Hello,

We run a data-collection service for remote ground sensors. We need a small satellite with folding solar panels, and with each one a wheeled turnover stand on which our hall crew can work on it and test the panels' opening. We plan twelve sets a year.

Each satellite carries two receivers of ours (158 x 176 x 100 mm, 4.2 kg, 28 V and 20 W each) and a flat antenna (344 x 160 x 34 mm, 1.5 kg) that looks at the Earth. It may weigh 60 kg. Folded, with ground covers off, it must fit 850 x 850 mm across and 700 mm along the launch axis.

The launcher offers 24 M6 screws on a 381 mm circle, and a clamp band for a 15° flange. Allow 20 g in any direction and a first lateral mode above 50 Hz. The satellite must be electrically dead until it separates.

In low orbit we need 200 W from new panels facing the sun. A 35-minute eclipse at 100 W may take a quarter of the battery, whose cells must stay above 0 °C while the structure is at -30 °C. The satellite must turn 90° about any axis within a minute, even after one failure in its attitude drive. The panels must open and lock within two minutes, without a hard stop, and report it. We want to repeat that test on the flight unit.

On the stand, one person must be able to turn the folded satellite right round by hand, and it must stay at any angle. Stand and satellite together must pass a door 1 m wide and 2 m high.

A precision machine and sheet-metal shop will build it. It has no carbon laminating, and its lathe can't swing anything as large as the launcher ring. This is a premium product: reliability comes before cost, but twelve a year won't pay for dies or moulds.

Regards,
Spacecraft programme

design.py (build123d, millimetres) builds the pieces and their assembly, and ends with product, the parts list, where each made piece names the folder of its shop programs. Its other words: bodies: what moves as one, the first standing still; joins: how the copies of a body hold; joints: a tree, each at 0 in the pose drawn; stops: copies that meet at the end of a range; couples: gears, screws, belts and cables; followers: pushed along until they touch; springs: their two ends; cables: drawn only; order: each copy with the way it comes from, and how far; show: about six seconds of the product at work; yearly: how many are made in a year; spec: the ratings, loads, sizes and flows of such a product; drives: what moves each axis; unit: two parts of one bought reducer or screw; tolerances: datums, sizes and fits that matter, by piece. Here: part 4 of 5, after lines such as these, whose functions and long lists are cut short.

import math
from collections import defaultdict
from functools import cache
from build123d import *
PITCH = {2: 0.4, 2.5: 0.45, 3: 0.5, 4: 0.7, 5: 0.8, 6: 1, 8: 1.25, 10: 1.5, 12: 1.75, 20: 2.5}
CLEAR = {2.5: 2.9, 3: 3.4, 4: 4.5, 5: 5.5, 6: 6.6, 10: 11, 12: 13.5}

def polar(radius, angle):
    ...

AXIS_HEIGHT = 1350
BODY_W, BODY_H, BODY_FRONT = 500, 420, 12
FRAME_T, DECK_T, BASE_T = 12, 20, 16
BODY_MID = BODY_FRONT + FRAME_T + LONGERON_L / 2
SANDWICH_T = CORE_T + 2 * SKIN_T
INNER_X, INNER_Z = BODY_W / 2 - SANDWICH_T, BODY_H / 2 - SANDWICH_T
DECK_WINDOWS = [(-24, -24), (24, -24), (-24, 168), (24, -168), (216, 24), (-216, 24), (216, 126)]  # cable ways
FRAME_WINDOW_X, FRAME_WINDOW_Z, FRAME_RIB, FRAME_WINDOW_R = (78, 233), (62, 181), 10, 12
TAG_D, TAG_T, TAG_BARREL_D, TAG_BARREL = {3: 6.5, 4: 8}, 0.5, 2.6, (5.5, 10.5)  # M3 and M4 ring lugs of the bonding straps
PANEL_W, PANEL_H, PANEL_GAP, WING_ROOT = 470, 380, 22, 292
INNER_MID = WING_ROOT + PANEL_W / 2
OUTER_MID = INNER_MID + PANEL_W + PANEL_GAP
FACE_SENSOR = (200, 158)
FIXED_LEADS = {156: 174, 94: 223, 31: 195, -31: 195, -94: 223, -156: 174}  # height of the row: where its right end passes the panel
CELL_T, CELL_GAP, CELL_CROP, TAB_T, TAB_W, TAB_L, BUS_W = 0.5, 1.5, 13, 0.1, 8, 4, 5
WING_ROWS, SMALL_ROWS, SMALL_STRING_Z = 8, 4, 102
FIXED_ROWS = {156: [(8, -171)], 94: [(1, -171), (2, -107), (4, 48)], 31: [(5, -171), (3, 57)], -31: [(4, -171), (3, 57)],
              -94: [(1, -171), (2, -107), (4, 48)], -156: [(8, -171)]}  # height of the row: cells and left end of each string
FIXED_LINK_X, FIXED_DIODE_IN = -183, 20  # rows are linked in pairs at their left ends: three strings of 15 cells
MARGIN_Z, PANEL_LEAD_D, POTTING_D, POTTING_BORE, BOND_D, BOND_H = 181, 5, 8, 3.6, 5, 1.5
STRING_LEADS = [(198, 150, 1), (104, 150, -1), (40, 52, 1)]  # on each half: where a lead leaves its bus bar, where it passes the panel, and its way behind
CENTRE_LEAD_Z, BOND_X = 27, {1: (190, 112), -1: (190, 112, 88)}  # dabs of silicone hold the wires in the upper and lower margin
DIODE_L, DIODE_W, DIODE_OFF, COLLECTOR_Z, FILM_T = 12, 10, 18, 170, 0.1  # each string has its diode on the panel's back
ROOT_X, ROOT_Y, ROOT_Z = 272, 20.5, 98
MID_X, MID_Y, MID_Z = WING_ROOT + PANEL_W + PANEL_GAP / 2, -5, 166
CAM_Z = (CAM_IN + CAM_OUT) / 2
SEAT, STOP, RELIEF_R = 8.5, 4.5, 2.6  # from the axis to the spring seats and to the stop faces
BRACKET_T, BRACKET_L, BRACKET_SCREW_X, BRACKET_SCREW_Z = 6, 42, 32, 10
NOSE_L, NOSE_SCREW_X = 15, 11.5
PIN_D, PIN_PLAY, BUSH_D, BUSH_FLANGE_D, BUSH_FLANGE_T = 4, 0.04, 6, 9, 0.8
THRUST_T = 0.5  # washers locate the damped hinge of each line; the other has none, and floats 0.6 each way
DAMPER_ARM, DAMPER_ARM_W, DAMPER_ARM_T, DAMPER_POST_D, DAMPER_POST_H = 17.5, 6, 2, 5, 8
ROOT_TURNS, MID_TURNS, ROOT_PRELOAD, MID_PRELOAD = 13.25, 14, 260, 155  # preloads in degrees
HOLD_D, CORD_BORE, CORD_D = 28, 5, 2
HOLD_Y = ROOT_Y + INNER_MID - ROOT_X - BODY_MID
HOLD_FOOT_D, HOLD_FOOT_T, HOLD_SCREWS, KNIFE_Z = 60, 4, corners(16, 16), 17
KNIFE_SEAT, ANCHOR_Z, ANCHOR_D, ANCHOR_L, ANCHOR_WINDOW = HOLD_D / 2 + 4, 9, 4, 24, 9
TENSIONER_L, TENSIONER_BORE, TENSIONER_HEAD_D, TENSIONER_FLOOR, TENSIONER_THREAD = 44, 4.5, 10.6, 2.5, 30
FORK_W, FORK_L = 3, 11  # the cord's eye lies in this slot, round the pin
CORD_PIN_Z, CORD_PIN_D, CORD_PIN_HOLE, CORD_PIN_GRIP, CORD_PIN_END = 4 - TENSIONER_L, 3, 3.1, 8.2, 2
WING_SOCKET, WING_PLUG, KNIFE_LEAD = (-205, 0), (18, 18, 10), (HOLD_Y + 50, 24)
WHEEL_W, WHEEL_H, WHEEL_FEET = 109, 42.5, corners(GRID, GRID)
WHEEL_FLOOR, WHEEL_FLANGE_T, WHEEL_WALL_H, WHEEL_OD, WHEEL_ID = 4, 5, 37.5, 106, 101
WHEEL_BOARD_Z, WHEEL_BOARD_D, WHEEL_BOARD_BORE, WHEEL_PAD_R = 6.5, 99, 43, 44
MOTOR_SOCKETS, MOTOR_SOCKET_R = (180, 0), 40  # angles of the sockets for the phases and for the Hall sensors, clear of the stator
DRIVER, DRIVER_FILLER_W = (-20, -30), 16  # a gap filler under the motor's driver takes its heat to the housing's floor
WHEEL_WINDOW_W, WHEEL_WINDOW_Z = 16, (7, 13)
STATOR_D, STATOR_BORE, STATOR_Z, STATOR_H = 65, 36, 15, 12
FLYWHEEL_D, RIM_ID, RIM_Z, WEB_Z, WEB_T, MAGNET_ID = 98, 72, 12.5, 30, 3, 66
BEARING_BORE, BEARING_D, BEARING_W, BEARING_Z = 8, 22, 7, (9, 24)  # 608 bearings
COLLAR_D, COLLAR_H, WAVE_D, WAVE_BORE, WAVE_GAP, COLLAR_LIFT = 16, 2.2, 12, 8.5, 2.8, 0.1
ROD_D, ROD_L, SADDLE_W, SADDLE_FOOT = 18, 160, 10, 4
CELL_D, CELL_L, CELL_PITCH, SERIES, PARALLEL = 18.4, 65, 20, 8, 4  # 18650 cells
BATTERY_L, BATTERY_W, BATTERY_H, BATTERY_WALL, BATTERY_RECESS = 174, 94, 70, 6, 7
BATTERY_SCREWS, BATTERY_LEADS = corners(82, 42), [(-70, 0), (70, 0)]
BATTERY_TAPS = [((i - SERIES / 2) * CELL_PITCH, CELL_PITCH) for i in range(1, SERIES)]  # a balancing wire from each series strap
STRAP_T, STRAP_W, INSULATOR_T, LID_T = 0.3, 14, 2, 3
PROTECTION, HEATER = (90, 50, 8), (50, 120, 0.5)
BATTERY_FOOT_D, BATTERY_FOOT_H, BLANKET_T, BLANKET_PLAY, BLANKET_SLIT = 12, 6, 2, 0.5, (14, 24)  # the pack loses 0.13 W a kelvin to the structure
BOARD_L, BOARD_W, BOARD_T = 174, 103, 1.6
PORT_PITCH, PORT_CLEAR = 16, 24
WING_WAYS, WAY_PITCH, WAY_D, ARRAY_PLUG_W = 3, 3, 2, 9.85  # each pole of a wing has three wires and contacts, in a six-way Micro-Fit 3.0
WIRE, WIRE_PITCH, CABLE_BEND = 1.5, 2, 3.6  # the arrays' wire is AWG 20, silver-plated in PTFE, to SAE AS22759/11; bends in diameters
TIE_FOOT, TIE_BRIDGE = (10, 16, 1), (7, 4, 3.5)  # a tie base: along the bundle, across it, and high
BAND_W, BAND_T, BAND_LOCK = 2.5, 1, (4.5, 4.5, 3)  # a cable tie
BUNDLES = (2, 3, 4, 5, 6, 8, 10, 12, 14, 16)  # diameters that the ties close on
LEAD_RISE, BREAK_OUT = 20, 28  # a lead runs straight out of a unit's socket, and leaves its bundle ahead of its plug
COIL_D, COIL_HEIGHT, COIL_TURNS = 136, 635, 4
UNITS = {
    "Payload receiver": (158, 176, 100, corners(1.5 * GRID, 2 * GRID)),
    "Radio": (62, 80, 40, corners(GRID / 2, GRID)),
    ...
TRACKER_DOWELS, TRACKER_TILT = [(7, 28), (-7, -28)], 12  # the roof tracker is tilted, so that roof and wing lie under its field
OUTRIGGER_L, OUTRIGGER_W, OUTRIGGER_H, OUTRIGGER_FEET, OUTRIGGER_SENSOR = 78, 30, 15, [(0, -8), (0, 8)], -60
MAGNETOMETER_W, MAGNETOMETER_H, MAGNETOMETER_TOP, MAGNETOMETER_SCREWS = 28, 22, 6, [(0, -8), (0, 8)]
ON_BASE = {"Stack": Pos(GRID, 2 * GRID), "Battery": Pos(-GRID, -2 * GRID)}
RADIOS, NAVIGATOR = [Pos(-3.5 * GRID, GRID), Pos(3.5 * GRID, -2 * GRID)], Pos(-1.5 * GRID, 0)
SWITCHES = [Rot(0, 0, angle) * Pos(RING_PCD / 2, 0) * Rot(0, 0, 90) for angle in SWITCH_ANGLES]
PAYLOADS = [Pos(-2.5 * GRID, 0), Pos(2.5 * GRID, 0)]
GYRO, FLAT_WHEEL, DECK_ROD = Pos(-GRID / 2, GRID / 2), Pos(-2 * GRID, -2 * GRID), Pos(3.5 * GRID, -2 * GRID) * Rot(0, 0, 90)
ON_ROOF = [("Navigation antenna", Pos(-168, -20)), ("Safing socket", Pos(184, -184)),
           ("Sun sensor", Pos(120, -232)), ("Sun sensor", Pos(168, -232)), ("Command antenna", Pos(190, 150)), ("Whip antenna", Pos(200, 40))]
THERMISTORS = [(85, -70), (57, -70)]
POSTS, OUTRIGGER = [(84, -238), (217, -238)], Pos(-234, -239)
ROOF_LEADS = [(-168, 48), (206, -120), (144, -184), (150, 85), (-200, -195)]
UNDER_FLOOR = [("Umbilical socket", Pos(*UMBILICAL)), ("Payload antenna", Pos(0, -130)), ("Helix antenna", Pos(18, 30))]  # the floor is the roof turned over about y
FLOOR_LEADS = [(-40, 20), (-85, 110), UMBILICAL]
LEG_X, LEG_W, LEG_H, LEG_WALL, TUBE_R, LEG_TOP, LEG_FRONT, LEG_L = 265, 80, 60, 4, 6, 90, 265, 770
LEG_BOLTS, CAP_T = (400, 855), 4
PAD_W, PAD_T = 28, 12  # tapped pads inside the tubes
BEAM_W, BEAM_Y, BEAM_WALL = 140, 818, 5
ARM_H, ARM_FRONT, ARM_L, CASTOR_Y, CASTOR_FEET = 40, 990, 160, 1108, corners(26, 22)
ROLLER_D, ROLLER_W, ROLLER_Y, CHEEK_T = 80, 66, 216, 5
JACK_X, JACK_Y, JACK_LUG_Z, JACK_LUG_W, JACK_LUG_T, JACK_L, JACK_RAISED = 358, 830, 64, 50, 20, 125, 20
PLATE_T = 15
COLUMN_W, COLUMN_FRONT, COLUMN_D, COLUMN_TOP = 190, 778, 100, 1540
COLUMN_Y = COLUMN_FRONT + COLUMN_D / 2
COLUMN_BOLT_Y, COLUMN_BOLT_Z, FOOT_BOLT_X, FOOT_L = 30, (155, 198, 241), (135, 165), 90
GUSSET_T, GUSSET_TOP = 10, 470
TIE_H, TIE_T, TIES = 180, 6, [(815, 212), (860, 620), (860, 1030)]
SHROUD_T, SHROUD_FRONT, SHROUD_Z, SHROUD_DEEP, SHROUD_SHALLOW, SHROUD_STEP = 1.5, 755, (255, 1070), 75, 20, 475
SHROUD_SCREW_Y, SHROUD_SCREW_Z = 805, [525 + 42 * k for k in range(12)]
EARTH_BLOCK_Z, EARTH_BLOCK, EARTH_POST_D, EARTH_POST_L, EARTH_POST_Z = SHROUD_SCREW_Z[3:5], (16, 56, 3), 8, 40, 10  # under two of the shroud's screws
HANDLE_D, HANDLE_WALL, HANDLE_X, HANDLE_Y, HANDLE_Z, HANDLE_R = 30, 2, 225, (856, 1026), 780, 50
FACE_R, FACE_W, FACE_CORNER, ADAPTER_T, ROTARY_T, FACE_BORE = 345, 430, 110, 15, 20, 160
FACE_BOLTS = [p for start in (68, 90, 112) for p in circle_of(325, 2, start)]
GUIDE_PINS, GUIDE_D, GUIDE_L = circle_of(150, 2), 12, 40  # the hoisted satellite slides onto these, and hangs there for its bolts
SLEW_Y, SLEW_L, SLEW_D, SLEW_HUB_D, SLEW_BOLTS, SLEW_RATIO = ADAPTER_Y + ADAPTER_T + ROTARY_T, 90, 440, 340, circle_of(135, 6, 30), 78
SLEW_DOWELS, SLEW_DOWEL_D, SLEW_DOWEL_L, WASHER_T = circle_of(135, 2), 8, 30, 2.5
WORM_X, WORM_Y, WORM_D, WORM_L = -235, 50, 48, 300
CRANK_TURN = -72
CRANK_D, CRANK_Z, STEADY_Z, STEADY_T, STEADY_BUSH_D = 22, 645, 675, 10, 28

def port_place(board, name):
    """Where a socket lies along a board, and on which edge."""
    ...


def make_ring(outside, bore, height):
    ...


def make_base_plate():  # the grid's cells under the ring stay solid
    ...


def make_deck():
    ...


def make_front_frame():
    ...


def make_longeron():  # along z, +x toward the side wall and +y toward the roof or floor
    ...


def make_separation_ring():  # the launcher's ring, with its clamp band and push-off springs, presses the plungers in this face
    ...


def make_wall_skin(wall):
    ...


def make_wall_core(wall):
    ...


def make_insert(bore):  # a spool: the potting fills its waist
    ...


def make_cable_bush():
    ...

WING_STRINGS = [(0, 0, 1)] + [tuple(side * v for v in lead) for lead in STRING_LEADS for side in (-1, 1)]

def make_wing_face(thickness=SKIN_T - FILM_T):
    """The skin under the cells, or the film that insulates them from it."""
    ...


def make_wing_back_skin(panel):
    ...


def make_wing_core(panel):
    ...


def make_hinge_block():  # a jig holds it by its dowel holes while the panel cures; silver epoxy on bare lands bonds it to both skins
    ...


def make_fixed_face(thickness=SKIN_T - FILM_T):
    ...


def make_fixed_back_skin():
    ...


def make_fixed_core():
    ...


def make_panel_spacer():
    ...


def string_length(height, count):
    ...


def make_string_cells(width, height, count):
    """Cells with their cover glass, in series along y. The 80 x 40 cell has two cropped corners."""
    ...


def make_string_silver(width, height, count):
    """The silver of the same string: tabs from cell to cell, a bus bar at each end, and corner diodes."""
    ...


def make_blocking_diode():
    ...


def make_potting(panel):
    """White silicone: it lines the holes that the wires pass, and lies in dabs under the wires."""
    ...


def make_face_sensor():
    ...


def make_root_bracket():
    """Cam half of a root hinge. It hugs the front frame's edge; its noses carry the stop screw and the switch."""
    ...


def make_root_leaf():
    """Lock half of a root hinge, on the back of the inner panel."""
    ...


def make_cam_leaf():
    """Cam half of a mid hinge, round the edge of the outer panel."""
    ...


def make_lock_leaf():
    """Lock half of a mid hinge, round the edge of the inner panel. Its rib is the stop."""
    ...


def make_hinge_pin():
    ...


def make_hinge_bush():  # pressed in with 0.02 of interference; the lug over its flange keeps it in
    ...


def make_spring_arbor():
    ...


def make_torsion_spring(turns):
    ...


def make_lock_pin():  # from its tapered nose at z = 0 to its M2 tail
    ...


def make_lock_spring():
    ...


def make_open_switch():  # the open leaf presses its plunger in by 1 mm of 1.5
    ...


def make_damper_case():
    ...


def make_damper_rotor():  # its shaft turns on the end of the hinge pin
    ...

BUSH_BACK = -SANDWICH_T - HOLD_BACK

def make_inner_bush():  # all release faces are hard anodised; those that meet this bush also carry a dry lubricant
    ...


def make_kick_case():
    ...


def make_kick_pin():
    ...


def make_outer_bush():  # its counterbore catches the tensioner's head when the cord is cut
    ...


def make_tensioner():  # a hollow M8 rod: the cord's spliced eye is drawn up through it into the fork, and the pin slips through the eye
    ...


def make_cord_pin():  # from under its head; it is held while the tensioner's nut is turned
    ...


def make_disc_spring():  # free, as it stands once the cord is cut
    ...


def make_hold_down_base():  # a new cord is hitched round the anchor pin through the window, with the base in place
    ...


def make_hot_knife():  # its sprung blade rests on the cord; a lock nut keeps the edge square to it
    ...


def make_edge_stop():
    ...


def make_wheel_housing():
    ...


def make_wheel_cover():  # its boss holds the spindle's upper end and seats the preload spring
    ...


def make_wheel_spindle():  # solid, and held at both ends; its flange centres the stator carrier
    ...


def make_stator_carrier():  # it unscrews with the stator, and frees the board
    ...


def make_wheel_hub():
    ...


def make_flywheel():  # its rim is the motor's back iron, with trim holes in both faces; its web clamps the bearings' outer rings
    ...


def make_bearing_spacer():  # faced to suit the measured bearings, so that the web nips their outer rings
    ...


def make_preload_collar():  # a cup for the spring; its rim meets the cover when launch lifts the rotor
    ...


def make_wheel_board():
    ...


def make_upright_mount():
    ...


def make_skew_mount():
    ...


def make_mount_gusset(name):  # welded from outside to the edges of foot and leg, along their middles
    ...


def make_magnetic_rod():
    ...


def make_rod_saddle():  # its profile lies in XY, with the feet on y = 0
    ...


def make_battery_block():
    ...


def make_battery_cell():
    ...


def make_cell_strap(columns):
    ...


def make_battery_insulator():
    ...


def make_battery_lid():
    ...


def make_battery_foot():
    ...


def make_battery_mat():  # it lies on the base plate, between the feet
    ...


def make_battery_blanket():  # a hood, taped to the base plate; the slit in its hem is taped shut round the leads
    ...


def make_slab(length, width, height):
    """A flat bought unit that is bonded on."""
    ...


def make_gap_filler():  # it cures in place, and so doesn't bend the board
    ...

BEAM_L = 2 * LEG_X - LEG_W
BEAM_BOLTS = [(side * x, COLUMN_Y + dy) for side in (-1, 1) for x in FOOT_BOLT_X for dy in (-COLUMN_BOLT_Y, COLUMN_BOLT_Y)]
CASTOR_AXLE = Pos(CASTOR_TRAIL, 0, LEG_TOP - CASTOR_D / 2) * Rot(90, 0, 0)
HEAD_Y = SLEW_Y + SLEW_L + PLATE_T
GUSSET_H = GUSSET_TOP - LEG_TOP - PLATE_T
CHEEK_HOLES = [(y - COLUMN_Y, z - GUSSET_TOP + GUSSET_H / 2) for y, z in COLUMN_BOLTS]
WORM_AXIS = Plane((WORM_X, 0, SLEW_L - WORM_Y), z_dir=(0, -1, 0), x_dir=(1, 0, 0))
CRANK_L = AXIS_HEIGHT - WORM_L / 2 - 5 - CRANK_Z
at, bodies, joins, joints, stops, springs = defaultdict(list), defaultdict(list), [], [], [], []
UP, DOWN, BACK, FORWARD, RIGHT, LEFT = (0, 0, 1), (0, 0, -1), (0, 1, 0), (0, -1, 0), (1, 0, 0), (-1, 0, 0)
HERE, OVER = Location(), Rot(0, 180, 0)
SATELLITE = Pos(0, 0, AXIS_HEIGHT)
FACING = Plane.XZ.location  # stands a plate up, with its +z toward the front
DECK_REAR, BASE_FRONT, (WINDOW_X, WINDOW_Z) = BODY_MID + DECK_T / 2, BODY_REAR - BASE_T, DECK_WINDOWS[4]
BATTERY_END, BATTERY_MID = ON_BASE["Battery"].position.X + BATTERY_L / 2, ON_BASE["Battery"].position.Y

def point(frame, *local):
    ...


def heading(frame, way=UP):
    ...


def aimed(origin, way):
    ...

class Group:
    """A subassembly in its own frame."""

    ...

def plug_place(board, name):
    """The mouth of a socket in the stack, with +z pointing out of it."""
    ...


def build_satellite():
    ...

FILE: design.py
def build_stand():
    along_y, flat_x = Rot(0, 0, 90), Plane.YZ.location
    beam = stand.put("Cross beam", Pos(-BEAM_L / 2, BEAM_Y, LEG_TOP - LEG_H / 2))
    for x, y in BEAM_BOLTS:
        stand.put("Tapped pad", Pos(x, y, LEG_TOP - BEAM_WALL - PAD_T), way=RIGHT if x > 0 else LEFT, travel=120, join=[(beam, "weld")])
    for side in (-1, 1):
        x, out = side * LEG_X, (side, 0, 0)
        leg = stand.put("Leg", Pos(x, LEG_FRONT, LEG_TOP - LEG_H / 2) * along_y, way=out, join=[(beam, "weld")])
        for y, end in zip(LEG_BOLTS, (FORWARD, BACK)):
            stand.put("Tapped pad", Pos(x, y, LEG_TOP - LEG_WALL - PAD_T), way=end, travel=210, join=[(leg, "weld")])
        arm = stand.put("Castor arm", Pos(x, ARM_FRONT, LEG_TOP + ARM_H / 2) * along_y, join=[(leg, "weld")])
        for piece, tube, z, front, length in (("Arm cap", arm, LEG_TOP + ARM_H / 2, ARM_FRONT, ARM_L), ("Leg cap", leg, LEG_TOP - LEG_H / 2, LEG_FRONT, LEG_L)):
            cap, _ = stand.put(piece, Pos(x, front, z) * FACING, Pos(x, front + length, z) * FACING * OVER, join=[(tube, "weld")])
        stand.put("Roller cheek", *[Pos(x + dx, ROLLER_Y, ROLLER_D / 2) * flat_x for dx in (-LEG_W / 2, LEG_W / 2 - CHEEK_T)], way=FORWARD, join=[(cap, "weld")])
        stand.put("Jack lug", Pos(side * JACK_X, JACK_Y, JACK_LUG_Z) * Rot(0, 0, 90 - 90 * side), way=out, join=[(leg, "weld")])
    for name, side, raised, turn in (("left", -1, JACK_RAISED, 65), ("right", 1, 0, 110)):
        x = side * LEG_X
        axle = aimed((x, ROLLER_Y, ROLLER_D / 2), LEFT)
        stand.put("Roller axle", axle, way=FORWARD, travel=80)
        stand.put("Roller", axle, body=f"{name} roller", along=True)
        stand.screw(12, 100, axle, [(0, 0)], LEG_W / 2)
        stand.put("Lock nut M12", axle * OVER * Pos(0, 0, LEG_W / 2), travel=22)
        stand.hinge(f"{name} roller", "stand", axle)
        castor = Pos(x, CASTOR_Y, LEG_TOP) * along_y * Rot(180, 0, 0)
        stand.put("Castor plate", castor)
        stand.put("Castor fork", castor, body=f"{name} swivel", along=True)
        stand.put("Castor wheel", castor * CASTOR_AXLE, body=f"{name} castor", along=True)
        stand.screw(6, 10, castor, CASTOR_FEET, 3)
        stand.hinge(f"{name} swivel", "stand", castor * Pos(0, 0, 14))
        stand.hinge(f"{name} castor", f"{name} swivel", castor * CASTOR_AXLE)
        stand.screw(10, 20, HERE, [(x, y) for y in LEG_BOLTS], LEG_TOP)
        jack = Pos(side * JACK_X, JACK_Y, raised) * Rot(0, 0, turn)
        spindle = stand.put("Jack screw", jack, travel=90, body=f"{name} jack")
        stand.put("Handwheel", jack * Pos(0, 0, JACK_L), body=f"{name} jack")
        stand.put("Spring pin 4x28", jack * aimed((0, -14, JACK_L + 7), BACK), body=f"{name} jack", join=[(spindle, "press")])
        stand.hinge(f"{name} jack", "stand", jack * Pos(0, 0, JACK_LUG_Z), type="screw", pitch=PITCH[20], comes_out=True,
                    range=[(rise - raised) / PITCH[20] * 360 for rise in (0, JACK_LUG_Z + JACK_LUG_T + 1)])  # it runs 41 mm past the floor and lifts the castors

    column = Group("column", body="stand")
    right = column.put("Upright", Pos(COLUMN_W / 2 - PLATE_T, 0, 0) * flat_x)
    ties = column.put("Column tie", *[Pos(0, y, z) * FACING for y, z in TIES], way=LEFT, join=[(right, "weld")])
    left = column.put("Upright", Pos(-COLUMN_W / 2, 0, 0) * flat_x, way=LEFT, join=[(tie, "weld") for tie in ties])
    head = Pos(0, HEAD_Y, AXIS_HEIGHT) * FACING
    head_plate = column.put("Head plate", head, join=[(left, "weld"), (right, "weld")])
    column.put("Push handle", Pos(0, 0, HANDLE_Z), way=BACK, travel=80, join=[(left, "weld"), (right, "weld")])
    crank = Pos(WORM_X, SLEW_Y + WORM_Y, 0)
    arm = column.put("Steady arm", crank * Pos(0, 0, STEADY_Z), way=LEFT, join=[(left, "weld")])
    column.put("Steady bush", crank * Pos(0, 0, STEADY_Z + STEADY_T), join=[(arm, "snap")])
    for side in (-1, 1):
        foot = Group(f"column foot {side}", Pos(0, COLUMN_Y, 0) * Rot(0, 0, 90 - 90 * side) * Pos(COLUMN_W / 2, 0, LEG_TOP), "stand")
        plate = foot.put("Foot plate", Pos(FOOT_L / 2, 0))
        cheek = foot.put("Foot cheek", Pos(0, 0, PLATE_T + GUSSET_H / 2) * flat_x, way=UP, join=[(plate, "weld")])
        foot.put("Gusset", Pos(GUSSET_T, GUSSET_T / 2, PLATE_T) * FACING, way=RIGHT, join=[(plate, "weld"), (cheek, "weld")])
        column.take(foot, RIGHT)
        column.screw(10, 25, foot.frame * Pos(0, 0, PLATE_T + GUSSET_H / 2) * flat_x, CHEEK_HOLES, GUSSET_T)
    stand.take(column)
    stand.screw(10, 35, HERE, BEAM_BOLTS, LEG_TOP + PLATE_T, travel=400)
    stand.put("Shroud", Pos(0, SHROUD_FRONT, 0) * FACING * OVER, way=FORWARD, travel=100)
    FRAMES["earthing"] = Pos(COLUMN_W / 2 + SHROUD_T, SHROUD_SCREW_Y, sum(EARTH_BLOCK_Z) / 2) * flat_x
    stand.put("Earthing block", FRAMES["earthing"])
    for side in (-1, 1):
        seats = [(COLUMN_W / 2 + SHROUD_T + (EARTH_BLOCK[2] if side > 0 and z in EARTH_BLOCK_Z else 0), z) for z in SHROUD_SCREW_Z]
        stand.put("Screw M5x10", *[aimed((side * x, SHROUD_SCREW_Y, z), (side, 0, 0)) for x, z in seats], travel=12)
    drive = head * Pos(0, 0, PLATE_T)
    stand.put("Dowel 8x30", *[head * Pos(*p) for p in SLEW_DOWELS], join=[(head_plate, "press")])
    stand.put("Slewing case", drive)
    stand.put("Slewing ring", drive, body="bus", along=True)
    stand.put("Slewing worm", drive * WORM_AXIS.location, body="crank", along=True)
    stand.put("Washer M12", *[head * OVER * Pos(*p) for p in SLEW_BOLTS], travel=10)
    stand.screw(12, 35, head * OVER, SLEW_BOLTS, WASHER_T)
    shaft = stand.put("Crank shaft", crank * Pos(0, 0, CRANK_Z), way=DOWN, travel=526, body="crank")
    stand.put("Handwheel", crank * Pos(0, 0, CRANK_Z) * Rot(0, 0, CRANK_TURN) * Rot(180, 0, 0), body="crank")
    stand.put("Spring pin 4x28", crank * Rot(0, 0, CRANK_TURN) * aimed((0, -14, CRANK_Z - 7), BACK), body="crank", join=[(shaft, "press")])
    stand.put("Spring pin 4x22", crank * aimed((0, -11, CRANK_Z + CRANK_L - 10), BACK), way=FORWARD, body="crank", join=[(shaft, "press")])
    stand.hinge("crank", "stand", crank * Pos(0, 0, AXIS_HEIGHT))
    face = drive * Pos(0, 0, SLEW_L)
    rotary = stand.put("Rotary plate", face, body="bus")
    stand.put("Guide pin", *[face * Pos(*p) for p in GUIDE_PINS], body="bus", join=[(rotary, "press")])
    stand.screw(12, 25, face, SLEW_BOLTS, ROTARY_T - 12.5, body="bus")
    stand.take(satellite, FORWARD)
    stand.screw(10, 30, face, FACE_BOLTS, ROTARY_T + ADAPTER_T, body="bus")
    for piece, place, seat in covers:  # they come off before flight
        cover = stand.put(piece, place, travel=220, body="bus")
        stand.put("Insert M3x4", place * seat * Pos(0, 0, -2), travel=6, body="bus", join=[(cover, "press")])  # set with heat
        stand.put("Thumb screw", place * seat, travel=12, body="bus")
    joints.insert(0, {"name": "roll", "type": "hinge", "on": "stand", "moves": "bus", "at": point(face, 0, 0, 0), "axis": list(BACK),
                      "holds_by": ["Slewing ring-1", "Slewing worm-1"]})


RUNS, HOLDS, TIE_STEPS = defaultdict(list), {}, {}
WHEELS, PANELS, FRAMES, RODS, TRACKERS, LOCKS, drives, covers = {}, {}, {}, [], [], [], [], []
KICKS, KICK_PINS, STRAPS, followers = [], defaultdict(list), [], []
SIDES, STACK = {"right": HERE, "left": OVER}, ("Power board", "Actuator board", "Computer board")
FLAT_ON_DECK = Pos(0, 0, DECK_T) * FLAT_WHEEL
stand, satellite = Group("stand", body="stand"), Group("satellite", SATELLITE)
build_satellite()
build_stand()


# In the body they run as one loom from tie to tie, and silicone stakes them in the walls' bushes. On the panels they are bonded at their corners.
# Between the ties the loom is laced with tape every 25 mm; the lacing is left out

def way(frame, *points, body="bus"):
    return [(body, (frame * Pos(*p)).position) for p in points]


def cable(d, finish, marks, bend=CABLE_BEND):
    """A cable along straight runs, with its corners rounded."""
    runs = [(b - a).normalized() for (_, a), (_, b) in zip(marks, marks[1:])]
    through = [(*marks[0], runs[0])]
    for (body, corner), before, after in zip(marks[1:], runs, runs[1:]):
        reach = bend * d * math.tan(math.radians(before.get_angle(after)) / 2)
        through += [(body, corner - before * reach, before), (body, corner + after * reach, after)] if reach > 0.1 else [(body, corner, after)]
    through.append((*marks[-1], runs[-1]))
    cables.append({"d": d, "finish": finish, "through": [[body, [round(v, 2) for v in p], [round(v, 3) for v in to]] for body, p, to in through]})


def inside(*points):
    return way(SATELLITE, *points)


def port(board, name, aside=0, up=0):
    """From a socket's mouth out of its tray."""
    return way(FRAMES["base"] * ON_BASE["Stack"] * plug_place(board, name), (aside, up, 0), (aside, up, PORT_CLEAR))


def via(*runs):
    return [hold for run in runs for hold in RUNS[run]]


def harness(d, finish, first, holds, last):
    """A lead of the loom: from its first end through these ties and windows to its last."""
    LEADS.append((d, finish, first, holds, last[::-1]))


def to_board(d, finish, first, holds, *plug):
    """A lead that goes on along the row of ties in front of its plug."""
    last = port(*plug)
    start, end = (HOLDS[holds[-1]].position if holds else first[-1][1]).X, last[0][1].X
    gone = lambda hold: (HOLDS[hold].position.X - start) * math.copysign(1, end - start)
    row = sorted(via("upper row" if port_place(*plug[:2])[1] > 0 else "lower row"), key=gone)
    harness(d, finish, first, holds + [hold for hold in row if PORT_PITCH + 1 < gone(hold) <= abs(end - start) - BREAK_OUT], last)


@cache
def bundle(*sizes):
    """The smallest bundle of leads of these diameters, and where each lies from its middle: in the lowest place that is free."""
    for across in (size for size in BUNDLES if size ** 2 >= sum(d * d for d in sizes)):
        steps, laid = [k / 4 for k in range(-2 * across, 2 * across + 1)], []
        room = {(y, z): across / 2 - math.hypot(y, z) for z in steps for y in steps}
        for d in sizes:
            if not (spot := next((p for p, free in room.items() if free >= d / 2), None)):
                break
            laid.append(spot)
            room = {p: min(free, math.dist(p, spot) - d / 2) for p, free in room.items() if free >= sizes[-1] / 2}
        else:
            return across, laid

def lace_loom():
    """Lays the leads side by side in each tie and window, and closes a tie on each base."""
    passes = {}
    for hold, frame in HOLDS.items():
        sizes, numbers = zip(*sorted(((d, k) for k, (d, _, _, holds, _) in enumerate(LEADS) if hold in holds), reverse=True))
        (across, spots), middle, straight = bundle(*sizes), 0, CABLE_BEND * sizes[0] + BAND_W
        if hold in TIE_STEPS:
            piece, middle = f"Cable tie {across}", TIE_BRIDGE[2] + across / 2
            TIE_STEPS[hold]["put"].append(Group("loom").put(piece, frame, join=[(hold, "tie")]))
        for k, (y, z) in zip(numbers, spots):
            passes[hold, k] = way(frame, (-straight, y, middle + z), (straight, y, middle + z))
    for k, (d, finish, first, holds, last) in enumerate(LEADS):
        marks = list(first)
        for hold, ahead in zip(holds, [HOLDS[hold].position for hold in holds[1:]] + [last[0][1]]):
            marks += sorted(passes[hold, k], key=lambda mark: mark[1].dot(ahead - marks[-1][1]))
        cable(d, finish, marks + last)


def socket(frame, name, end, aside=0):
    _, width, height, _ = UNITS[name]
    return way(frame, *[(aside, end * width / 4, height + 6 + rise) for rise in (0, LEAD_RISE)])


def wall_lead(wall, place, outer, inner, aside=(0, 0)):
    """Through a cable bush, from outer above a wall to inner under it."""
    return way(FRAMES[wall], *[(place[0] + aside[0], place[1] + aside[1], z) for z in (SANDWICH_T + outer, -inner)])


def through_panel(x, z):
    return [(x, z, 3.5), (x, z, -SANDWICH_T - 3)]


def wire_panel(frame, body):
    """Seven strings in parallel: each upper end reaches the collector behind the panel through a diode of its own."""
    high, margin, under = CELL_T + WIRE / 2, BOND_H + WIRE / 2, -SANDWICH_T - WIRE / 2
    bar, small = (string_length(h, n) / 2 + 3 for h, n in ((40, WING_ROWS), (30, SMALL_ROWS)))
    run = lambda *points: cable(WIRE, PALE, way(frame, *points, body=body))
    for end in (-1, 1):
        z = end * MARGIN_Z
        for start, hole, out in WING_STRINGS:
            lead = [(start, end * bar, high), (start, z, margin)] if start else [(0, end * (SMALL_STRING_Z + small), high)]
            lead += through_panel(hole + out * WIRE / 2, z)
            pads = [(hole + out * (DIODE_OFF + k * DIODE_L / 2), z, under) for k in (-1, 1)]
            collector = (hole + out * (DIODE_OFF + 10), end * COLLECTOR_Z, under)
            for link in ([*lead, pads[0]], [pads[1], collector]) if end > 0 else ([*lead, collector],):
                run(*link)
        (_, far, _), _, (start, hole, _) = STRING_LEADS
        for side in (-1, 1):  # second leads; the lower ones also join the strings' common ends
            foot = 2 * hole - start if end > 0 else STRING_LEADS[1][0] - 12
            run((side * foot, end * bar, high), (side * foot, z, margin), (side * hole, z, margin))
        run(*[(side * (far + DIODE_OFF + 10), end * COLLECTOR_Z, under) for side in (-1, 1)])
    halves = [[(0, end * (SMALL_STRING_Z - small), high), *through_panel(0, end * CENTRE_LEAD_Z), (20, end * 12, under - 1)] for end in (-1, 1)]
    run(*halves[0], *halves[1][::-1])


def wire_wing(side, frame):
    inner, outer = f"{side} inner", f"{side} outer"
    for kind, body in (("Inner", inner), ("Outer", outer)):
        wire_panel(PANELS[side, kind], body)
    back, plug = SANDWICH_T + 3, FRAMES[side] * Pos(*WING_SOCKET, SANDWICH_T + UNITS["Wing socket"][2])
    wall_socket, knives = FRAMES[side] * Pos(*WING_SOCKET), via(f"{side} deck", f"{side} longeron")
    along_wall = via(f"{side} wall")[-2:] + via(f"{side} window") + knives
    for end in (-1, 1):
        tap = lambda x, body: way(frame, (x, SANDWICH_T + WIRE, end * COLLECTOR_Z), body=body)
        cable(WIRE, PALE, tap(OUTER_MID, outer) + way(frame, (MID_X + 120, back, end * 24), (MID_X + 40, back, end * 24), (MID_X + 25, 38, end * 40), body=outer)
              + way(frame, (MID_X - 25, 38, end * 40), (MID_X - 40, back, end * 24), (MID_X - 120, back, end * 24), body=inner) + tap(INNER_MID, inner)[::-1])
        for k in range(WING_WAYS):  # both panels meet in one crimped splice; three wires of one length share their current from there to the board
            z, aside = end * (k + 0.5) * WIRE_PITCH, k - (WING_WAYS - 1) / 2
            cable(WIRE, PALE, tap(INNER_MID - aside * WIRE_PITCH, inner) + way(frame, (WING_ROOT + 120 - aside, back, z), (WING_ROOT + 45, back, z), (WING_ROOT + 25, 36, z), body=inner)
                  + way(plug, (0, z, WING_PLUG[2] + 8), (0, z, WING_PLUG[2])))
            to_board(WIRE, PALE, way(wall_socket, (2, z, -2), (2, z, -14)), along_wall, "Power board", f"{side} wing", aside * WAY_PITCH, end * heading(frame)[2] * WAY_PITCH / 2)
        y, z = ROOT_Y - SEAT - BRACKET_T - 3, end * ROOT_Z + CAM_Z  # the switch's lead leaves inboard, and passes beside the stop screw
        cable(WIRE, DARK, way(frame, (ROOT_X + NOSE_SCREW_X - 3.5, y, z), (ROOT_X, y, z), (ROOT_X, y, end * 50), (BODY_W / 2 + 12, 30, end * 30))
              + way(plug, (-22, end * 3, 5), (-WING_PLUG[0] / 2, end * 3, 5)))
        to_board(WIRE, DARK, way(wall_socket, (-2, end * 2, -2), (-2, end * 2, -18)), along_wall + DESCENT[side], "Actuator board", f"{side} switch {1 + (end > 0)}")
        knife = way(FRAMES[side], *[(u, end * v, SANDWICH_T + KNIFE_Z) for u, v in ((HOLD_Y, KNIFE_SEAT + 14), (HOLD_Y, 44), (HOLD_Y + 28, 44))])
        to_board(2, PALE, knife + wall_lead(side, KNIFE_LEAD, KNIFE_Z, 20, (0, end * 1.5)), knives + DESCENT[side], "Actuator board", f"{side} knife {1 + (end > 0)}")
    cable(CORD_D, CORD, way(FRAMES[side], (HOLD_Y, 0, SANDWICH_T + ANCHOR_Z + ANCHOR_D / 2), (HOLD_Y, 0, SANDWICH_T + KNIFE_Z - 2)))  # the two ends of the cut cord
    pin, r = PANELS[side, "Outer"] * Pos(0, 0, BUSH_BACK + TENSIONER_FLOOR + CORD_PIN_Z), (CORD_PIN_D + CORD_D) / 2
    eye = [(CORD_D / 2, 0, FORK_L - 4), (r, 0, 1), (r, 0, -r), (-r, 0, -r), (-r, 0, 1), (-CORD_D / 2, 0, FORK_L - 4), (-CORD_D / 2, 0, 2 * FORK_L)]
    cable(CORD_D, CORD, way(PANELS[side, "Outer"], (CORD_D / 2, 0, -MID_Y), body=outer) + way(pin, *eye, body=outer), bend=0.99 * r / CORD_D)  # its eye round the pin


def wire_fixed_panel():
    face, high = SATELLITE * FACING, CELL_T + WIRE / 2
    ends = {z: [(left - 3, left + string_length(40, count) + 3) for count, left in strings] for z, strings in FIXED_ROWS.items()}
    for z, bars in ends.items():
        for (_, a), (b, _) in zip(bars, bars[1:]):
            for dz in (-28, 28) if abs(z) > 60 else (0,):
                cable(WIRE, PALE, way(face, (a, z + dz, high), (b, z + dz, high)))
    rows, under, clear = list(ends), -SANDWICH_T - WIRE / 2, -BODY_FRONT - FRAME_T
    splices = [inside(*[(INNER_X - 6, y, WINDOW_Z + dz) for y in (95, 85)]) for dz in (WIRE, -WIRE)]  # they lie in the bundle, between two ties
    gather = lambda z: via("upper rib" if z > 0 else "lower rib") * (abs(z) > FRAME_WINDOW_Z[0]) + via("right wall")[:1]
    for plus, minus in zip(rows[::2], rows[1::2]):
        left, margin = ends[plus][0][0], BOND_H + WIRE / 2
        cable(WIRE, PALE, way(face, (left, plus + 22, high), (FIXED_LINK_X, plus + 22, margin), (FIXED_LINK_X, minus - 22, margin), (left, minus - 22, high)))
        up, down = ([(ends[z][-1][1], z + 14, high), *through_panel(FIXED_LEADS[z], z)] for z in (plus, minus))
        diode = FIXED_LEADS[plus] - FIXED_DIODE_IN
        cable(WIRE, PALE, way(face, *up, (diode + DIODE_L / 2, plus, under)))
        harness(WIRE, PALE, way(face, (diode - DIODE_L / 2, plus, under), (diode - 16, plus, under - 1), (diode - 16, plus, clear)), gather(plus), splices[0])
        harness(WIRE, PALE, way(face, *down[:-1], (FIXED_LEADS[minus], minus, clear)), gather(minus), splices[1])
    for splice, aside in zip(splices, (1.5, -1.5)):
        to_board(WIRE, PALE, splice[:1], via("right wall", "right window", "right deck", "right longeron")[1:], "Power board", "fixed panel", aside)
    to_board(2, DARK, way(face, (*FACE_SENSOR, 0), (*FACE_SENSOR, clear)), FROM_ROOF, "Computer board", "face sun")


def wire_inside():
    base, deck = FRAMES["base"], FRAMES["deck"]
    pack, over, lid = base * ON_BASE["Battery"] * Pos(0, 0, BATTERY_FOOT_H), INSULATOR_T + CELL_L + 2 * STRAP_T, BATTERY_H + LID_T
    half, drop = PROTECTION[0] / 2, BATTERY_L / 2 + 11
    for (x, y), finish in zip(BATTERY_LEADS, (RED, DARK)):
        cable(2.4, finish, way(pack, (x, y, over), (x, y, lid + 5), (math.copysign(half, x), y, lid + 5)))
    for k, (x, y) in enumerate(BATTERY_TAPS):
        ends = [(x, y, lid)] if abs(x) < half else [(x, y, lid + 4), (math.copysign(half, x), y, lid + 4)]
        cable(1, PALE, way(pack, (x, y, over if k % 2 else INSULATOR_T + STRAP_T), *ends))
    from_battery, heater = via("battery", "hem") + via("base right")[1:], -BATTERY_W / 2 - HEATER[2] - 1
    for d, finish, y, name in ((4, RED, 3, "battery"), (2, DARK, -6, "thermistor")):
        to_board(d, finish, way(pack, (half, y, lid + 5), (drop, y, lid + 6)), from_battery, "Power board", name)
    to_board(2, PALE, way(pack, (HEATER[1] / 2 - 5, heater, BATTERY_H - 15), (drop, heater, BATTERY_H - 10)), from_battery, "Power board", "heater")
    top, switch_ways = UNITS["Separation switch"][2], ([], via("base left", "navigator"), via("base low", "base right"))
    for k, (place, toward, holds) in enumerate(zip(SWITCHES, (170, 55, 25), switch_ways), 1):
        arch = way(base * place, (0, 0, top), (0, 0, top + LEAD_RISE), (*polar(BREAK_OUT, toward), top + LEAD_RISE))
        to_board(4, RED, arch, holds, "Power board", f"separation {k}")
    to_board(2, PALE, port("Power board", "release"), via("stack end")[::-1], "Actuator board", "release")
    to_board(2.5, BLUE, socket(base * NAVIGATOR, "Navigation receiver", 1), via("stack side"), "Computer board", "navigation")
    to_board(4, RED, port("Power board", "actuators"), [], "Actuator board", "supply")
    to_board(3, PALE, port("Power board", "computer"), [], "Computer board", "supply")
    to_board(2.5, BLUE, port("Actuator board", "bus"), [], "Computer board", "bus")
    for k, (frame, side) in enumerate(zip(PAYLOAD_FRAMES, SIDES), 1):
        holds = via(f"{side} payload") + via(f"{side} longeron")[1:]
        to_board(3, PALE, socket(frame, "Payload receiver", 1), holds[1:], "Power board", f"payload {k}")
        to_board(2.5, BLUE, socket(frame, "Payload receiver", -1, -5), holds + DESCENT[side], "Computer board", f"payload {k}")
    supplies = via("radio 1", "stack side"), RADIO_WAYS[1] + via("lower row")[-1:] + via("stack end")[::-1]
    for k, (frame, supply, data) in enumerate(zip(RADIO_FRAMES, supplies, RADIO_WAYS), 1):
        to_board(3, PALE, socket(frame, "Radio", 1), supply, "Power board", f"radio {k}")
        to_board(2.5, BLUE, socket(frame, "Radio", -1, -5), data, "Computer board", f"radio {k}")
    up_deck = via("deck low", "deck middle", "deck top", "right longeron")
    for name, holds in (("y wheel", via("gyro", "gyro window") + up_deck[2:]), ("z wheel", via("z mount", "z window") + up_deck[2:]),
                        ("skew wheel", FROM_ROOF[2:]), ("x wheel", via("x mount", "x window", "deck top", "right longeron"))):
        lead = way(WHEELS[name], *[(0, y, sum(WHEEL_WINDOW_Z) / 2) for y in (WHEEL_BOARD_D / 2 - 1, WHEEL_W / 2 + 20)])
        to_board(3, PALE, lead, holds, "Actuator board", name)
        for angle in MOTOR_SOCKETS:  # flat leads, with slack under the stator
            run = ((26, 75, STATOR_Z), (27, 55, 11), (27, 30, 10.5), (29, 0, 9.5), (MOTOR_SOCKET_R - 3, 0, WHEEL_BOARD_Z + BOARD_T + 1))
            cable(1, PALE, way(WHEELS[name], *[(*polar(r, angle + turn), z) for r, turn, z in run]))
    rod_ways = (via("right wall", "right window", "right deck", "right longeron")[2:], *[via(run, "rods", "rod window") + up_deck for run in ("rod 2", "rod 3")])
    for k, (frame, aside, holds) in enumerate(zip(RODS, (-20, 30, 20), rod_ways), 1):
        to_board(2, PALE, way(frame, *[(ROD_L / 2 + out, y, ROD_D / 2) for out, y in ((0, 0), (18, 0), (18, aside))]), holds, "Actuator board", f"rod {k}")
    lead = socket(deck * Pos(0, 0, DECK_T) * GYRO, "Gyro", -1)
    to_board(2.5, BLUE, lead + [("bus", lead[1][1] - Vector(36, 0, 0))], via("gyro", "gyro window") + up_deck[2:] + via("stack end"), "Computer board", "gyro")


def wire_outside():
    roof, floor = (FRAMES[name] * Pos(0, 0, SANDWICH_T) for name in ("roof", "floor"))
    units = defaultdict(list)
    for frame, listed in ((roof, ON_ROOF), (floor, UNDER_FLOOR)):
        for name, place in listed:
            units[name].append(frame * place)
    leave = lambda name, start, end, k=0: way(units[name][k], start, end)
    aft, tracker_lead, fore, mast, boom = ROOF_LEADS
    *hung_trackers, roof_tracker = TRACKERS
    harness(2.5, COAX, leave("Navigation antenna", (0, 40, 14), (0, 54, 14))[:1] + wall_lead("roof", aft, 14, 20), via("left longeron", "base corner", "base left")[1:],
            socket(FRAMES["base"] * NAVIGATOR, "Navigation receiver", -1))
    to_board(4, PALE, way(roof_tracker, (-12, 0, 48), (-12, 0, 85), (10, 0, 114), (50, 0, 114)) + wall_lead("roof", tracker_lead, 60, 30)[1:], FROM_ROOF[2:], "Computer board", "roof tracker")
    for k, aside in enumerate((-2.4, 2.4)):
        to_board(2, DARK, leave("Sun sensor", (-4 * aside, 5, 14), (-10 * aside, 5, 14), k)[:1] + way(roof, (fore[0] + aside, fore[1] - 35, 14)) + wall_lead("roof", fore, 14, 14, (aside, -1.5)),
                 FROM_ROOF[1:], "Computer board", f"sun {k + 1}")
    to_board(4, RED, way(units["Safing socket"][0], (-14, 0, 14)) + wall_lead("roof", fore, 14, 20, (0, 2.4)), FROM_ROOF[1:] + via("stack end"), "Power board", "safing")
    to_board(2, DARK, way(roof * OUTRIGGER, (OUTRIGGER_SENSOR, MAGNETOMETER_W / 2, -5), (OUTRIGGER_SENSOR, 30, -5), (-30, 40, 12)) + wall_lead("roof", boom, 12, 20),
             via("left wall top", "left wall", "left window", "left deck", "left longeron"), "Computer board", "magnetometer")
    to_radio, to_payload = via("right longeron", "stack end")[1:] + via("lower row")[-1:] + RADIO_WAYS[1][::-1], via("right longeron")[1:2] + via("right payload")[::-1]
    for name, start, aside, holds, target in (("Command antenna", (-28, -10, 12), 1.5, to_radio, socket(RADIO_FRAMES[1], "Radio", -1, 5)),
                                              ("Whip antenna", (-8, 0, 8), -1.5, to_payload, socket(PAYLOAD_FRAMES[0], "Payload receiver", -1, 5))):
        harness(2.5, COAX, way(units[name][0], start) + wall_lead("roof", mast, 12, 20, (0, aside)), holds, target)
    feed, hung, umbilical = FLOOR_LEADS
    from_floor = via("floor rear", "base right")
    to_radio, to_payload = via("floor middle") + from_floor + via("lower row")[2::-1] + RADIO_WAYS[0][::-1], via("deck low", "feed side", "feed top")
    for name, start, aside, holds, target in (("Payload antenna", (feed[0], 80, 14), -1.5, to_payload, socket(PAYLOAD_FRAMES[1], "Payload receiver", -1, 5)),
                                              ("Helix antenna", (-16, 0, 14), 1.5, to_radio, socket(RADIO_FRAMES[0], "Radio", -1, 5))):
        harness(2.5, COAX, way(units[name][0], start) + wall_lead("floor", feed, 14, 20, (0, aside)), holds, target)
    for k, frame in enumerate(hung_trackers):
        lead = way(frame, (0, 0, 48), (0, 0, 62))
        lead += inside(*[(x, lead[1][1].Y, -BODY_H / 2 - 20) for x in (lead[1][1].X, -hung[0])])
        to_board(2.5, PALE, lead + wall_lead("floor", hung, 20, 20, (3 * k - 1.5, 0)), from_floor, "Computer board", f"tracker {k + 1}")
    to_board(3, PALE, way(roof_tracker, (-18, -8, 48), (-18, -8, 72), (-2, -8, 86), (26, -8, 82)) + wall_lead("roof", tracker_lead, 45, 24, (0, -4)),
             FROM_ROOF[2:], "Computer board", "roof tracker", 3)  # its supply
    x, y = -umbilical[0], BODY_MID + umbilical[1]
    coil = [(x + 0.85 * u, y - k / 3, COIL_HEIGHT - v) for k in range(COIL_TURNS * 12) for u, v in [polar(COIL_D / 2 - k / 2.5, 30 * k)]]
    for aside, d, finish, *plug in ((2, 3, RED, "Power board", "ground"), (-2, 2.5, BLUE, "Computer board", "umbilical")):
        to_board(d, finish, inside(*[(x, y + aside, rise - INNER_Z) for rise in (2, LEAD_RISE)]), from_floor, *plug)
    cable(4, DARK, way(units["Umbilical socket"][0], (0, 0, UNITS["Umbilical socket"][2] + WING_PLUG[2]))
          + way(HERE, (x, y, 1000), (x + 20, y, 800), (x + 0.85 * COIL_D / 2, y, COIL_HEIGHT + 60), *coil))  # the ground lead comes off with its plug
    for (x, y), top in zip(THERMISTORS, (112, 100)):  # the roof tracker reads them
        cable(WIRE, DARK, way(roof, (150, -98, 40), (150, y, 48), (x + 10, y, 52), (x + 5, y, top), (x - 17, y, top), (x, y, 40), (x, y, 2)))
    tip = next(place for piece, place, _ in covers if piece == "Red cover") * Pos(0, -35, 182) * Rot(TRACKER_TILT, 0, 0)
    for points in (((0, 0, 0), (0, 14, 18), (0, 20, 42), (0, 8, 60)), ((0, 2, 0), (0, 16, 6), (0, 36, -12), (0, 50, -52))):  # streamers of the red cover
        cable(5, RED, way(tip, *points))
    for finish, *points in ((RED, (0, -10, 18), (0, -22, 36), (0, -36, 43)), (RED, (-6, -18, 14), (-10, -40, 28)), (PALE, (10, -14, 10), (22, -40, -4)), (PALE, (6, 14, 6), (10, 38, -4))):
        cable(3, finish, way(tip, (0, 0, 0), *points))  # its draw cords
    cone = next(place for piece, place, _ in covers if piece == "Cone cover")
    for points in (((3, -20, 19), (26, -42, 123), (50, -50, 190), (72, -50, 240)), ((-6, -19, 19), (8, -54, 135), (26, -65, 200), (-29, -50, 290))):
        cable(2, PALE, way(cone, *points))  # draw cords of the cone's cover
    corner = (HANDLE_X - 0.3 * HANDLE_R, HANDLE_Y[0] + 0.3 * HANDLE_R, HANDLE_Z - HANDLE_D / 2)
    for end, points in ((1, ((150, 815, 690), (122, 845, 730), (115, HANDLE_Y[0], corner[2]))), (-1, ((150, 815, 650), (146, 840, 550), (205, 865, 700), corner))):
        post = way(FRAMES["earthing"], (0, end * EARTH_POST_Z, EARTH_POST_L), body="stand")
        cable(2, PALE, post + way(HERE, *points, body="stand"))  # the wrist straps' leads hang on the handle
    cable(5, RED, way(HERE, (HANDLE_X, 960, HANDLE_Z - HANDLE_D / 2), (240, 980, 570), (285, 1000, 390), (LEG_X, 1010, 220), (LEG_X, 1010, LEG_TOP + ARM_H), body="stand"))  # earth lead; it runs on to the hall's earth
    cable(6, PALE, way(HERE, (COLUMN_W / 2, 868, 545), (150, 868, 525), (185, 868, 465), (150, 868, 395), (COLUMN_W / 2 + GUSSET_T, 868, 385), body="stand"))  # bonds the painted column to its foot


def wire_bonds():
    """A braid over each hinge, with slack for its whole fold, and the one lead from the supply's minus to the structure."""
    leave = lambda body, lug, out: way(lug, *[(TAG_BARREL[1] + x, 0, TAG_BARREL_D / 2 + 0.1) for x in (0, out)], body=body)
    for line, axis, (first, first_lug), (second, second_lug) in STRAPS:
        out, loop = (7, ((-12, 50), (12, 50))) if line == "mid" else (10, ((-10, 12), (24, 16)))
        cable(WIRE, BRAID, leave(first, first_lug, out) + way(axis, (*loop[0], 0), body=first) + way(axis, (*loop[1], 0), body=second) + leave(second, second_lug, out)[::-1])
    cable(2, EARTH, leave("bus", FRAMES["minus lug"], 14) + leave("bus", FRAMES["earth lug"], 8)[::-1])


# Rails: two wings, 19 V 5.5 A each, and the fixed panel, 36 V 1.1 A, feed three boost stages. Each has a shunt, as has the battery (8S4P,
#   28.8 V 13 Ah, behind its protection and a 15 A fuse), so the controller tracks the peak and limits the charge to 6.5 A and 32.8 V. A comparator
#   shorts the arrays at 33.2 V by itself. A stage whose array stands above the battery passes it straight through, and regulates by shorting it.
#   The stages reach the battery through a charge switch that only the live bus closes: while the bus is dead, the arrays are cut off.
#   Arrays and battery feed the 28 V bus, 12 A at most, only through the safing plug and three separation switches, all in series. That is the
#   stop circuit: with the plug pulled or any one plunger pressed, the bus is dead. The umbilical charges the battery and reads its voltage ahead
#   of them, at 3 A, through a fuse and a diode. 5 V 3 A comes from the bus. Each wing's array and hinge switches unplug at its side wall.
#   From its inner panel on, each pole of a wing has three AWG 20 wires, 1.8 A each, and every wire a contact of its own: six of the wall socket's
#   nine ways (the others take the two hinge switches and their return), and a six-way Micro-Fit on the power board.
#   The leads of battery, safing plug, separation switches and actuator board are AWG 14 pairs.
#   The minus meets the structure at one point, by a lead from the power board to the base plate; a strap bonds the panels over each hinge.
# Power board, each on a fused switch: payloads 2 x 0.7 A, radios 2 x 0.4 A, battery heater 0.3 A, actuator board 6.6 A with a soft start, and the
#   release rail, 2.2 A; computer board 5 V 1.5 A; the battery's thermistor on an input.
# Actuator board: four wheels, held to 1.6 A each by their own boards, on fused 4-core cables with CAN (each board drives its motor and reads its
#   Hall sensors); three rods, 0.06 A, on H-bridges; four hinge switches on inputs; four hot knives, 0.55 A, on the release rail, with an arm switch
#   and a fire switch each (its gate driven at 5 V), so that a knife needs both boards' controllers. Every controller runs on a crystal.
# Computer board: three star trackers, three sun sensors, gyro, magnetometer and navigation receiver on 5 V and RS-485; radios, payloads and
#   umbilical on CAN; each socket has a TVS array on its data pair. The antennas go by coax to the receiver, the radios and the payloads.
cables, LEADS = [], []
PALE, DARK, RED, BLUE, COAX, CORD = (f"{colour} plastic" for colour in ("#e6e6e6", "#17181a", "#b81f2a", "#3a5fa8", "#b8875a", "#d9c98a"))
BRAID, EARTH = "#b9bcbf plastic", "#6f9a2e plastic"
OPENINGS = {f"{name} window": Plane((x, DECK_REAR - 4, z), x_dir=BACK, z_dir=DOWN) for name, (x, z) in zip(("gyro", "z", "x", "rod", "right", "left", "top"), DECK_WINDOWS)}
OPENINGS["hem"] = Plane((BATTERY_END + 24, BASE_FRONT - 16, BATTERY_MID), x_dir=RIGHT, z_dir=FORWARD)  # the slit in the battery's blanket
for name, opening in OPENINGS.items():
    RUNS[name], HOLDS[name] = [name], SATELLITE * opening.location
FROM_ROOF = via("front longeron", "right wall top", "top window", "right longeron")
DESCENT = {"right": via("stack end"), "left": via("base corner", "base left", "navigator")}  # from the longerons to the lower row
RADIO_WAYS = via("radio 1", "navigator"), via("radio 2") + via("base right")[1:]
PAYLOAD_FRAMES, RADIO_FRAMES = [FRAMES["deck"] * OVER * place for place in PAYLOADS], [FRAMES["base"] * place for place in RADIOS]
for side, turn in SIDES.items():
    wire_wing(side, SATELLITE * turn)
wire_fixed_panel()
wire_inside()
wire_outside()
lace_loom()
wire_bonds()


def made(folder, material, finish, **more):
    return {"folder": folder, "material": material, "finish": finish, **more}


def bought(name, finish, material, grams, **more):
    return {"bought": name, "finish": finish, "material": material, "grams": grams, **more}


def thread(male, d, start, end, pitch=None):
    return {"male": male, "d": d, "pitch": pitch or PITCH[d], "from": start, "to": end}


if __name__ == "__main__":
    assembly = Compound(children=[
        *[place * make_base_plate() for place in at["Base plate"]],  # Base plate
        *[place * make_deck() for place in at["Deck"]],  # Deck
        *[place * make_front_frame() for place in at["Front frame"]],  # Front frame
        *[place * make_longeron() for place in at["Longeron"]],  # Longeron
        *[place * make_separation_ring() for place in at["Separation ring"]],  # Separation ring
        *[place * make_wall_skin("Side") for place in at["Side skin"]],  # Side skin
        *[place * make_wall_core("Side") for place in at["Side core"]],  # Side core
        *[place * make_wall_skin("Roof") for place in at["Roof skin"]],  # Roof skin
        *[place * make_wall_core("Roof") for place in at["Roof core"]],  # Roof core
        *[place * make_wall_skin("Floor") for place in at["Floor skin"]],  # Floor skin
        *[place * make_wall_core("Floor") for place in at["Floor core"]],  # Floor core
        *[place * make_insert(CLEAR[4]) for place in at["Through insert"]],  # Through insert
        *[place * make_insert(4) for place in at["Tapped insert"]],  # Tapped insert
        *[place * make_cable_bush() for place in at["Cable bush"]],  # Cable bush
        *[place * make_wing_face() for place in at["Wing face skin"]],  # Wing face skin
        *[place * make_wing_face(FILM_T) for place in at["Wing film"]],  # Wing film
        *[place * make_fixed_face() for place in at["Fixed face skin"]],  # Fixed face skin
        *[place * make_fixed_face(FILM_T) for place in at["Fixed film"]],  # Fixed film
        *[place * make_fixed_back_skin() for place in at["Fixed back skin"]],  # Fixed back skin
        *[place * make_wing_back_skin("Inner") for place in at["Inner back skin"]],  # Inner back skin
        *[place * make_wing_core("Inner") for place in at["Inner core"]],  # Inner core
        *[place * make_wing_back_skin("Outer") for place in at["Outer back skin"]],  # Outer back skin
        *[place * make_wing_core("Outer") for place in at["Outer core"]],  # Outer core
        *[place * make_fixed_core() for place in at["Fixed core"]],  # Fixed core
        *[place * make_hinge_block() for place in at["Hinge block"]],  # Hinge block
        *[place * make_panel_spacer() for place in at["Panel spacer"]],  # Panel spacer
        *[place * make_string_cells(80, 40, 8) for place in at["Cells 80x40x8"]],  # Cells 80x40x8
        *[place * make_string_silver(80, 40, 8) for place in at["Silver 80x40x8"]],  # Silver 80x40x8
        *[place * make_string_cells(60, 40, 8) for place in at["Cells 60x40x8"]],  # Cells 60x40x8
        *[place * make_string_silver(60, 40, 8) for place in at["Silver 60x40x8"]],  # Silver 60x40x8
        *[place * make_string_cells(40, 30, 4) for place in at["Cells 40x30x4"]],  # Cells 40x30x4
        *[place * make_string_silver(40, 30, 4) for place in at["Silver 40x30x4"]],  # Silver 40x30x4
        *[place * make_string_cells(60, 40, 1) for place in at["Cells 60x40x1"]],  # Cells 60x40x1
        *[place * make_string_silver(60, 40, 1) for place in at["Silver 60x40x1"]],  # Silver 60x40x1
        *[place * make_string_cells(60, 40, 2) for place in at["Cells 60x40x2"]],  # Cells 60x40x2
        *[place * make_string_silver(60, 40, 2) for place in at["Silver 60x40x2"]],  # Silver 60x40x2
        *[place * make_string_cells(60, 40, 3) for place in at["Cells 60x40x3"]],  # Cells 60x40x3
        *[place * make_string_silver(60, 40, 3) for place in at["Silver 60x40x3"]],  # Silver 60x40x3
        *[place * make_string_cells(60, 40, 4) for place in at["Cells 60x40x4"]],  # Cells 60x40x4
        *[place * make_string_silver(60, 40, 4) for place in at["Silver 60x40x4"]],  # Silver 60x40x4
        *[place * make_string_cells(60, 40, 5) for place in at["Cells 60x40x5"]],  # Cells 60x40x5
        *[place * make_string_silver(60, 40, 5) for place in at["Silver 60x40x5"]],  # Silver 60x40x5
        *[place * make_blocking_diode() for place in at["Blocking diode"]],  # Blocking diode
        *[place * make_potting("Wing") for place in at["Wing potting"]],  # Wing potting
        *[place * make_potting("Fixed") for place in at["Fixed potting"]],  # Fixed potting
        *[place * make_face_sensor() for place in at["Face sun sensor"]],  # Face sun sensor
        *[place * make_root_bracket() for place in at["Root bracket"]],  # Root bracket
        *[place * make_root_leaf() for place in at["Root leaf"]],  # Root leaf
        *[place * make_cam_leaf() for place in at["Cam leaf"]],  # Cam leaf

        *[place * make_lock_leaf() for place in at["Lock leaf"]],  # Lock leaf
        *[place * make_hinge_pin() for place in at["Hinge pin"]],  # Hinge pin
        *[place * make_hinge_bush() for place in at["Hinge bush"]],  # Hinge bush
        *[place * make_ring(BUSH_FLANGE_D, PIN_D + 0.2, THRUST_T) for place in at["Thrust washer"]],  # Thrust washer
        *[place * make_spring_arbor() for place in at["Spring arbor"]],  # Spring arbor
        *[place * make_torsion_spring(ROOT_TURNS) for place in at["Root spring"]],  # Root spring
        *[place * make_torsion_spring(MID_TURNS) for place in at["Mid spring"]],  # Mid spring
        *[place * make_lock_pin() for place in at["Lock pin"]],  # Lock pin
        *[place * make_lock_spring() for place in at["Lock spring"]],  # Lock spring
        *[place * make_open_switch() for place in at["Open switch"]],  # Open switch
        *[place * make_damper_case() for place in at["Damper case"]],  # Damper case
        *[place * make_damper_rotor() for place in at["Damper rotor"]],  # Damper rotor
        *[place * make_ring(DAMPER_POST_D, 2.7, DAMPER_POST_H) for place in at["Damper post"]],  # Damper post
        *[place * make_inner_bush() for place in at["Inner bush"]],  # Inner bush
        *[place * make_kick_case() for place in at["Kick case"]],  # Kick case
        *[place * make_kick_pin() for place in at["Kick pin"]],  # Kick pin
        *[place * make_outer_bush() for place in at["Outer bush"]],  # Outer bush
        *[place * make_tensioner() for place in at["Tensioner"]],  # Tensioner
        *[place * make_cord_pin() for place in at["Cord pin"]],  # Cord pin
        *[place * make_disc_spring() for place in at["Disc spring"]],  # Disc spring
        *[place * make_hold_down_base() for place in at["Hold-down base"]],  # Hold-down base
        *[place * make_edge_stop() for place in at["Edge stop"]],  # Edge stop
        *[place * make_hot_knife() for place in at["Hot knife"]],  # Hot knife
        *[place * make_wheel_housing() for place in at["Wheel housing"]],  # Wheel housing
        *[place * make_wheel_cover() for place in at["Wheel cover"]],  # Wheel cover
        *[place * make_wheel_spindle() for place in at["Wheel spindle"]],  # Wheel spindle
        *[place * make_stator_carrier() for place in at["Stator carrier"]],  # Stator carrier
        *[place * make_wheel_hub() for place in at["Wheel hub"]],  # Wheel hub
        *[place * make_flywheel() for place in at["Flywheel"]],  # Flywheel
        *[place * make_bearing_spacer() for place in at["Bearing spacer"]],  # Bearing spacer
        *[place * make_preload_collar() for place in at["Preload collar"]],  # Preload collar
        *[place * make_ring(WAVE_D, WAVE_BORE, WAVE_GAP) for place in at["Preload spring"]],  # Preload spring
        *[place * make_slab(DRIVER_FILLER_W, DRIVER_FILLER_W, WHEEL_BOARD_Z - WHEEL_FLOOR) for place in at["Wheel gap filler"]],  # Wheel gap filler
        *[place * make_wheel_board() for place in at["Wheel board"]],  # Wheel board
        *[place * make_ring(STATOR_D, STATOR_BORE, STATOR_H) for place in at["Wheel stator"]],  # Wheel stator
        *[place * make_ring(RIM_ID - 0.06, MAGNET_ID, STATOR_H) for place in at["Magnet ring"]],  # Magnet ring
        *[place * make_ring(12.5, BEARING_BORE, BEARING_W) for place in at["Bearing inner ring"]],  # Bearing inner ring
        *[place * make_ring(BEARING_D, 13.1, BEARING_W) for place in at["Bearing outer ring"]],  # Bearing outer ring
        *[place * make_upright_mount() for place in at["Upright mount"]],  # Upright mount
        *[place * make_skew_mount() for place in at["Skew mount"]],  # Skew mount
        *[place * make_mount_gusset("Upright") for place in at["Upright gusset"]],  # Upright gusset
        *[place * make_mount_gusset("Skew") for place in at["Skew gusset"]],  # Skew gusset
        *[place * make_magnetic_rod() for place in at["Magnetic rod"]],  # Magnetic rod
        *[place * make_rod_saddle() for place in at["Rod saddle"]],  # Rod saddle
        *[place * make_battery_block() for place in at["Battery block"]],  # Battery block
        *[place * make_battery_cell() for place in at["Battery cell"]],  # Battery cell
        *[place * make_cell_strap(2) for place in at["Series strap"]],  # Series strap
        *[place * make_cell_strap(1) for place in at["End strap"]],  # End strap
        *[place * make_battery_insulator() for place in at["Battery insulator"]],  # Battery insulator
        *[place * make_battery_lid() for place in at["Battery lid"]],  # Battery lid
        *[place * make_slab(*PROTECTION) for place in at["Battery protection"]],  # Battery protection
        *[place * make_slab(*HEATER) for place in at["Battery heater"]],  # Battery heater
        *[place * make_battery_foot() for place in at["Battery foot"]],  # Battery foot
        *[place * make_battery_mat() for place in at["Battery mat"]],  # Battery mat
        *[place * make_battery_blanket() for place in at["Battery blanket"]],  # Battery blanket
        *[place * make_gap_filler() for place in at["Gap filler"]],  # Gap filler
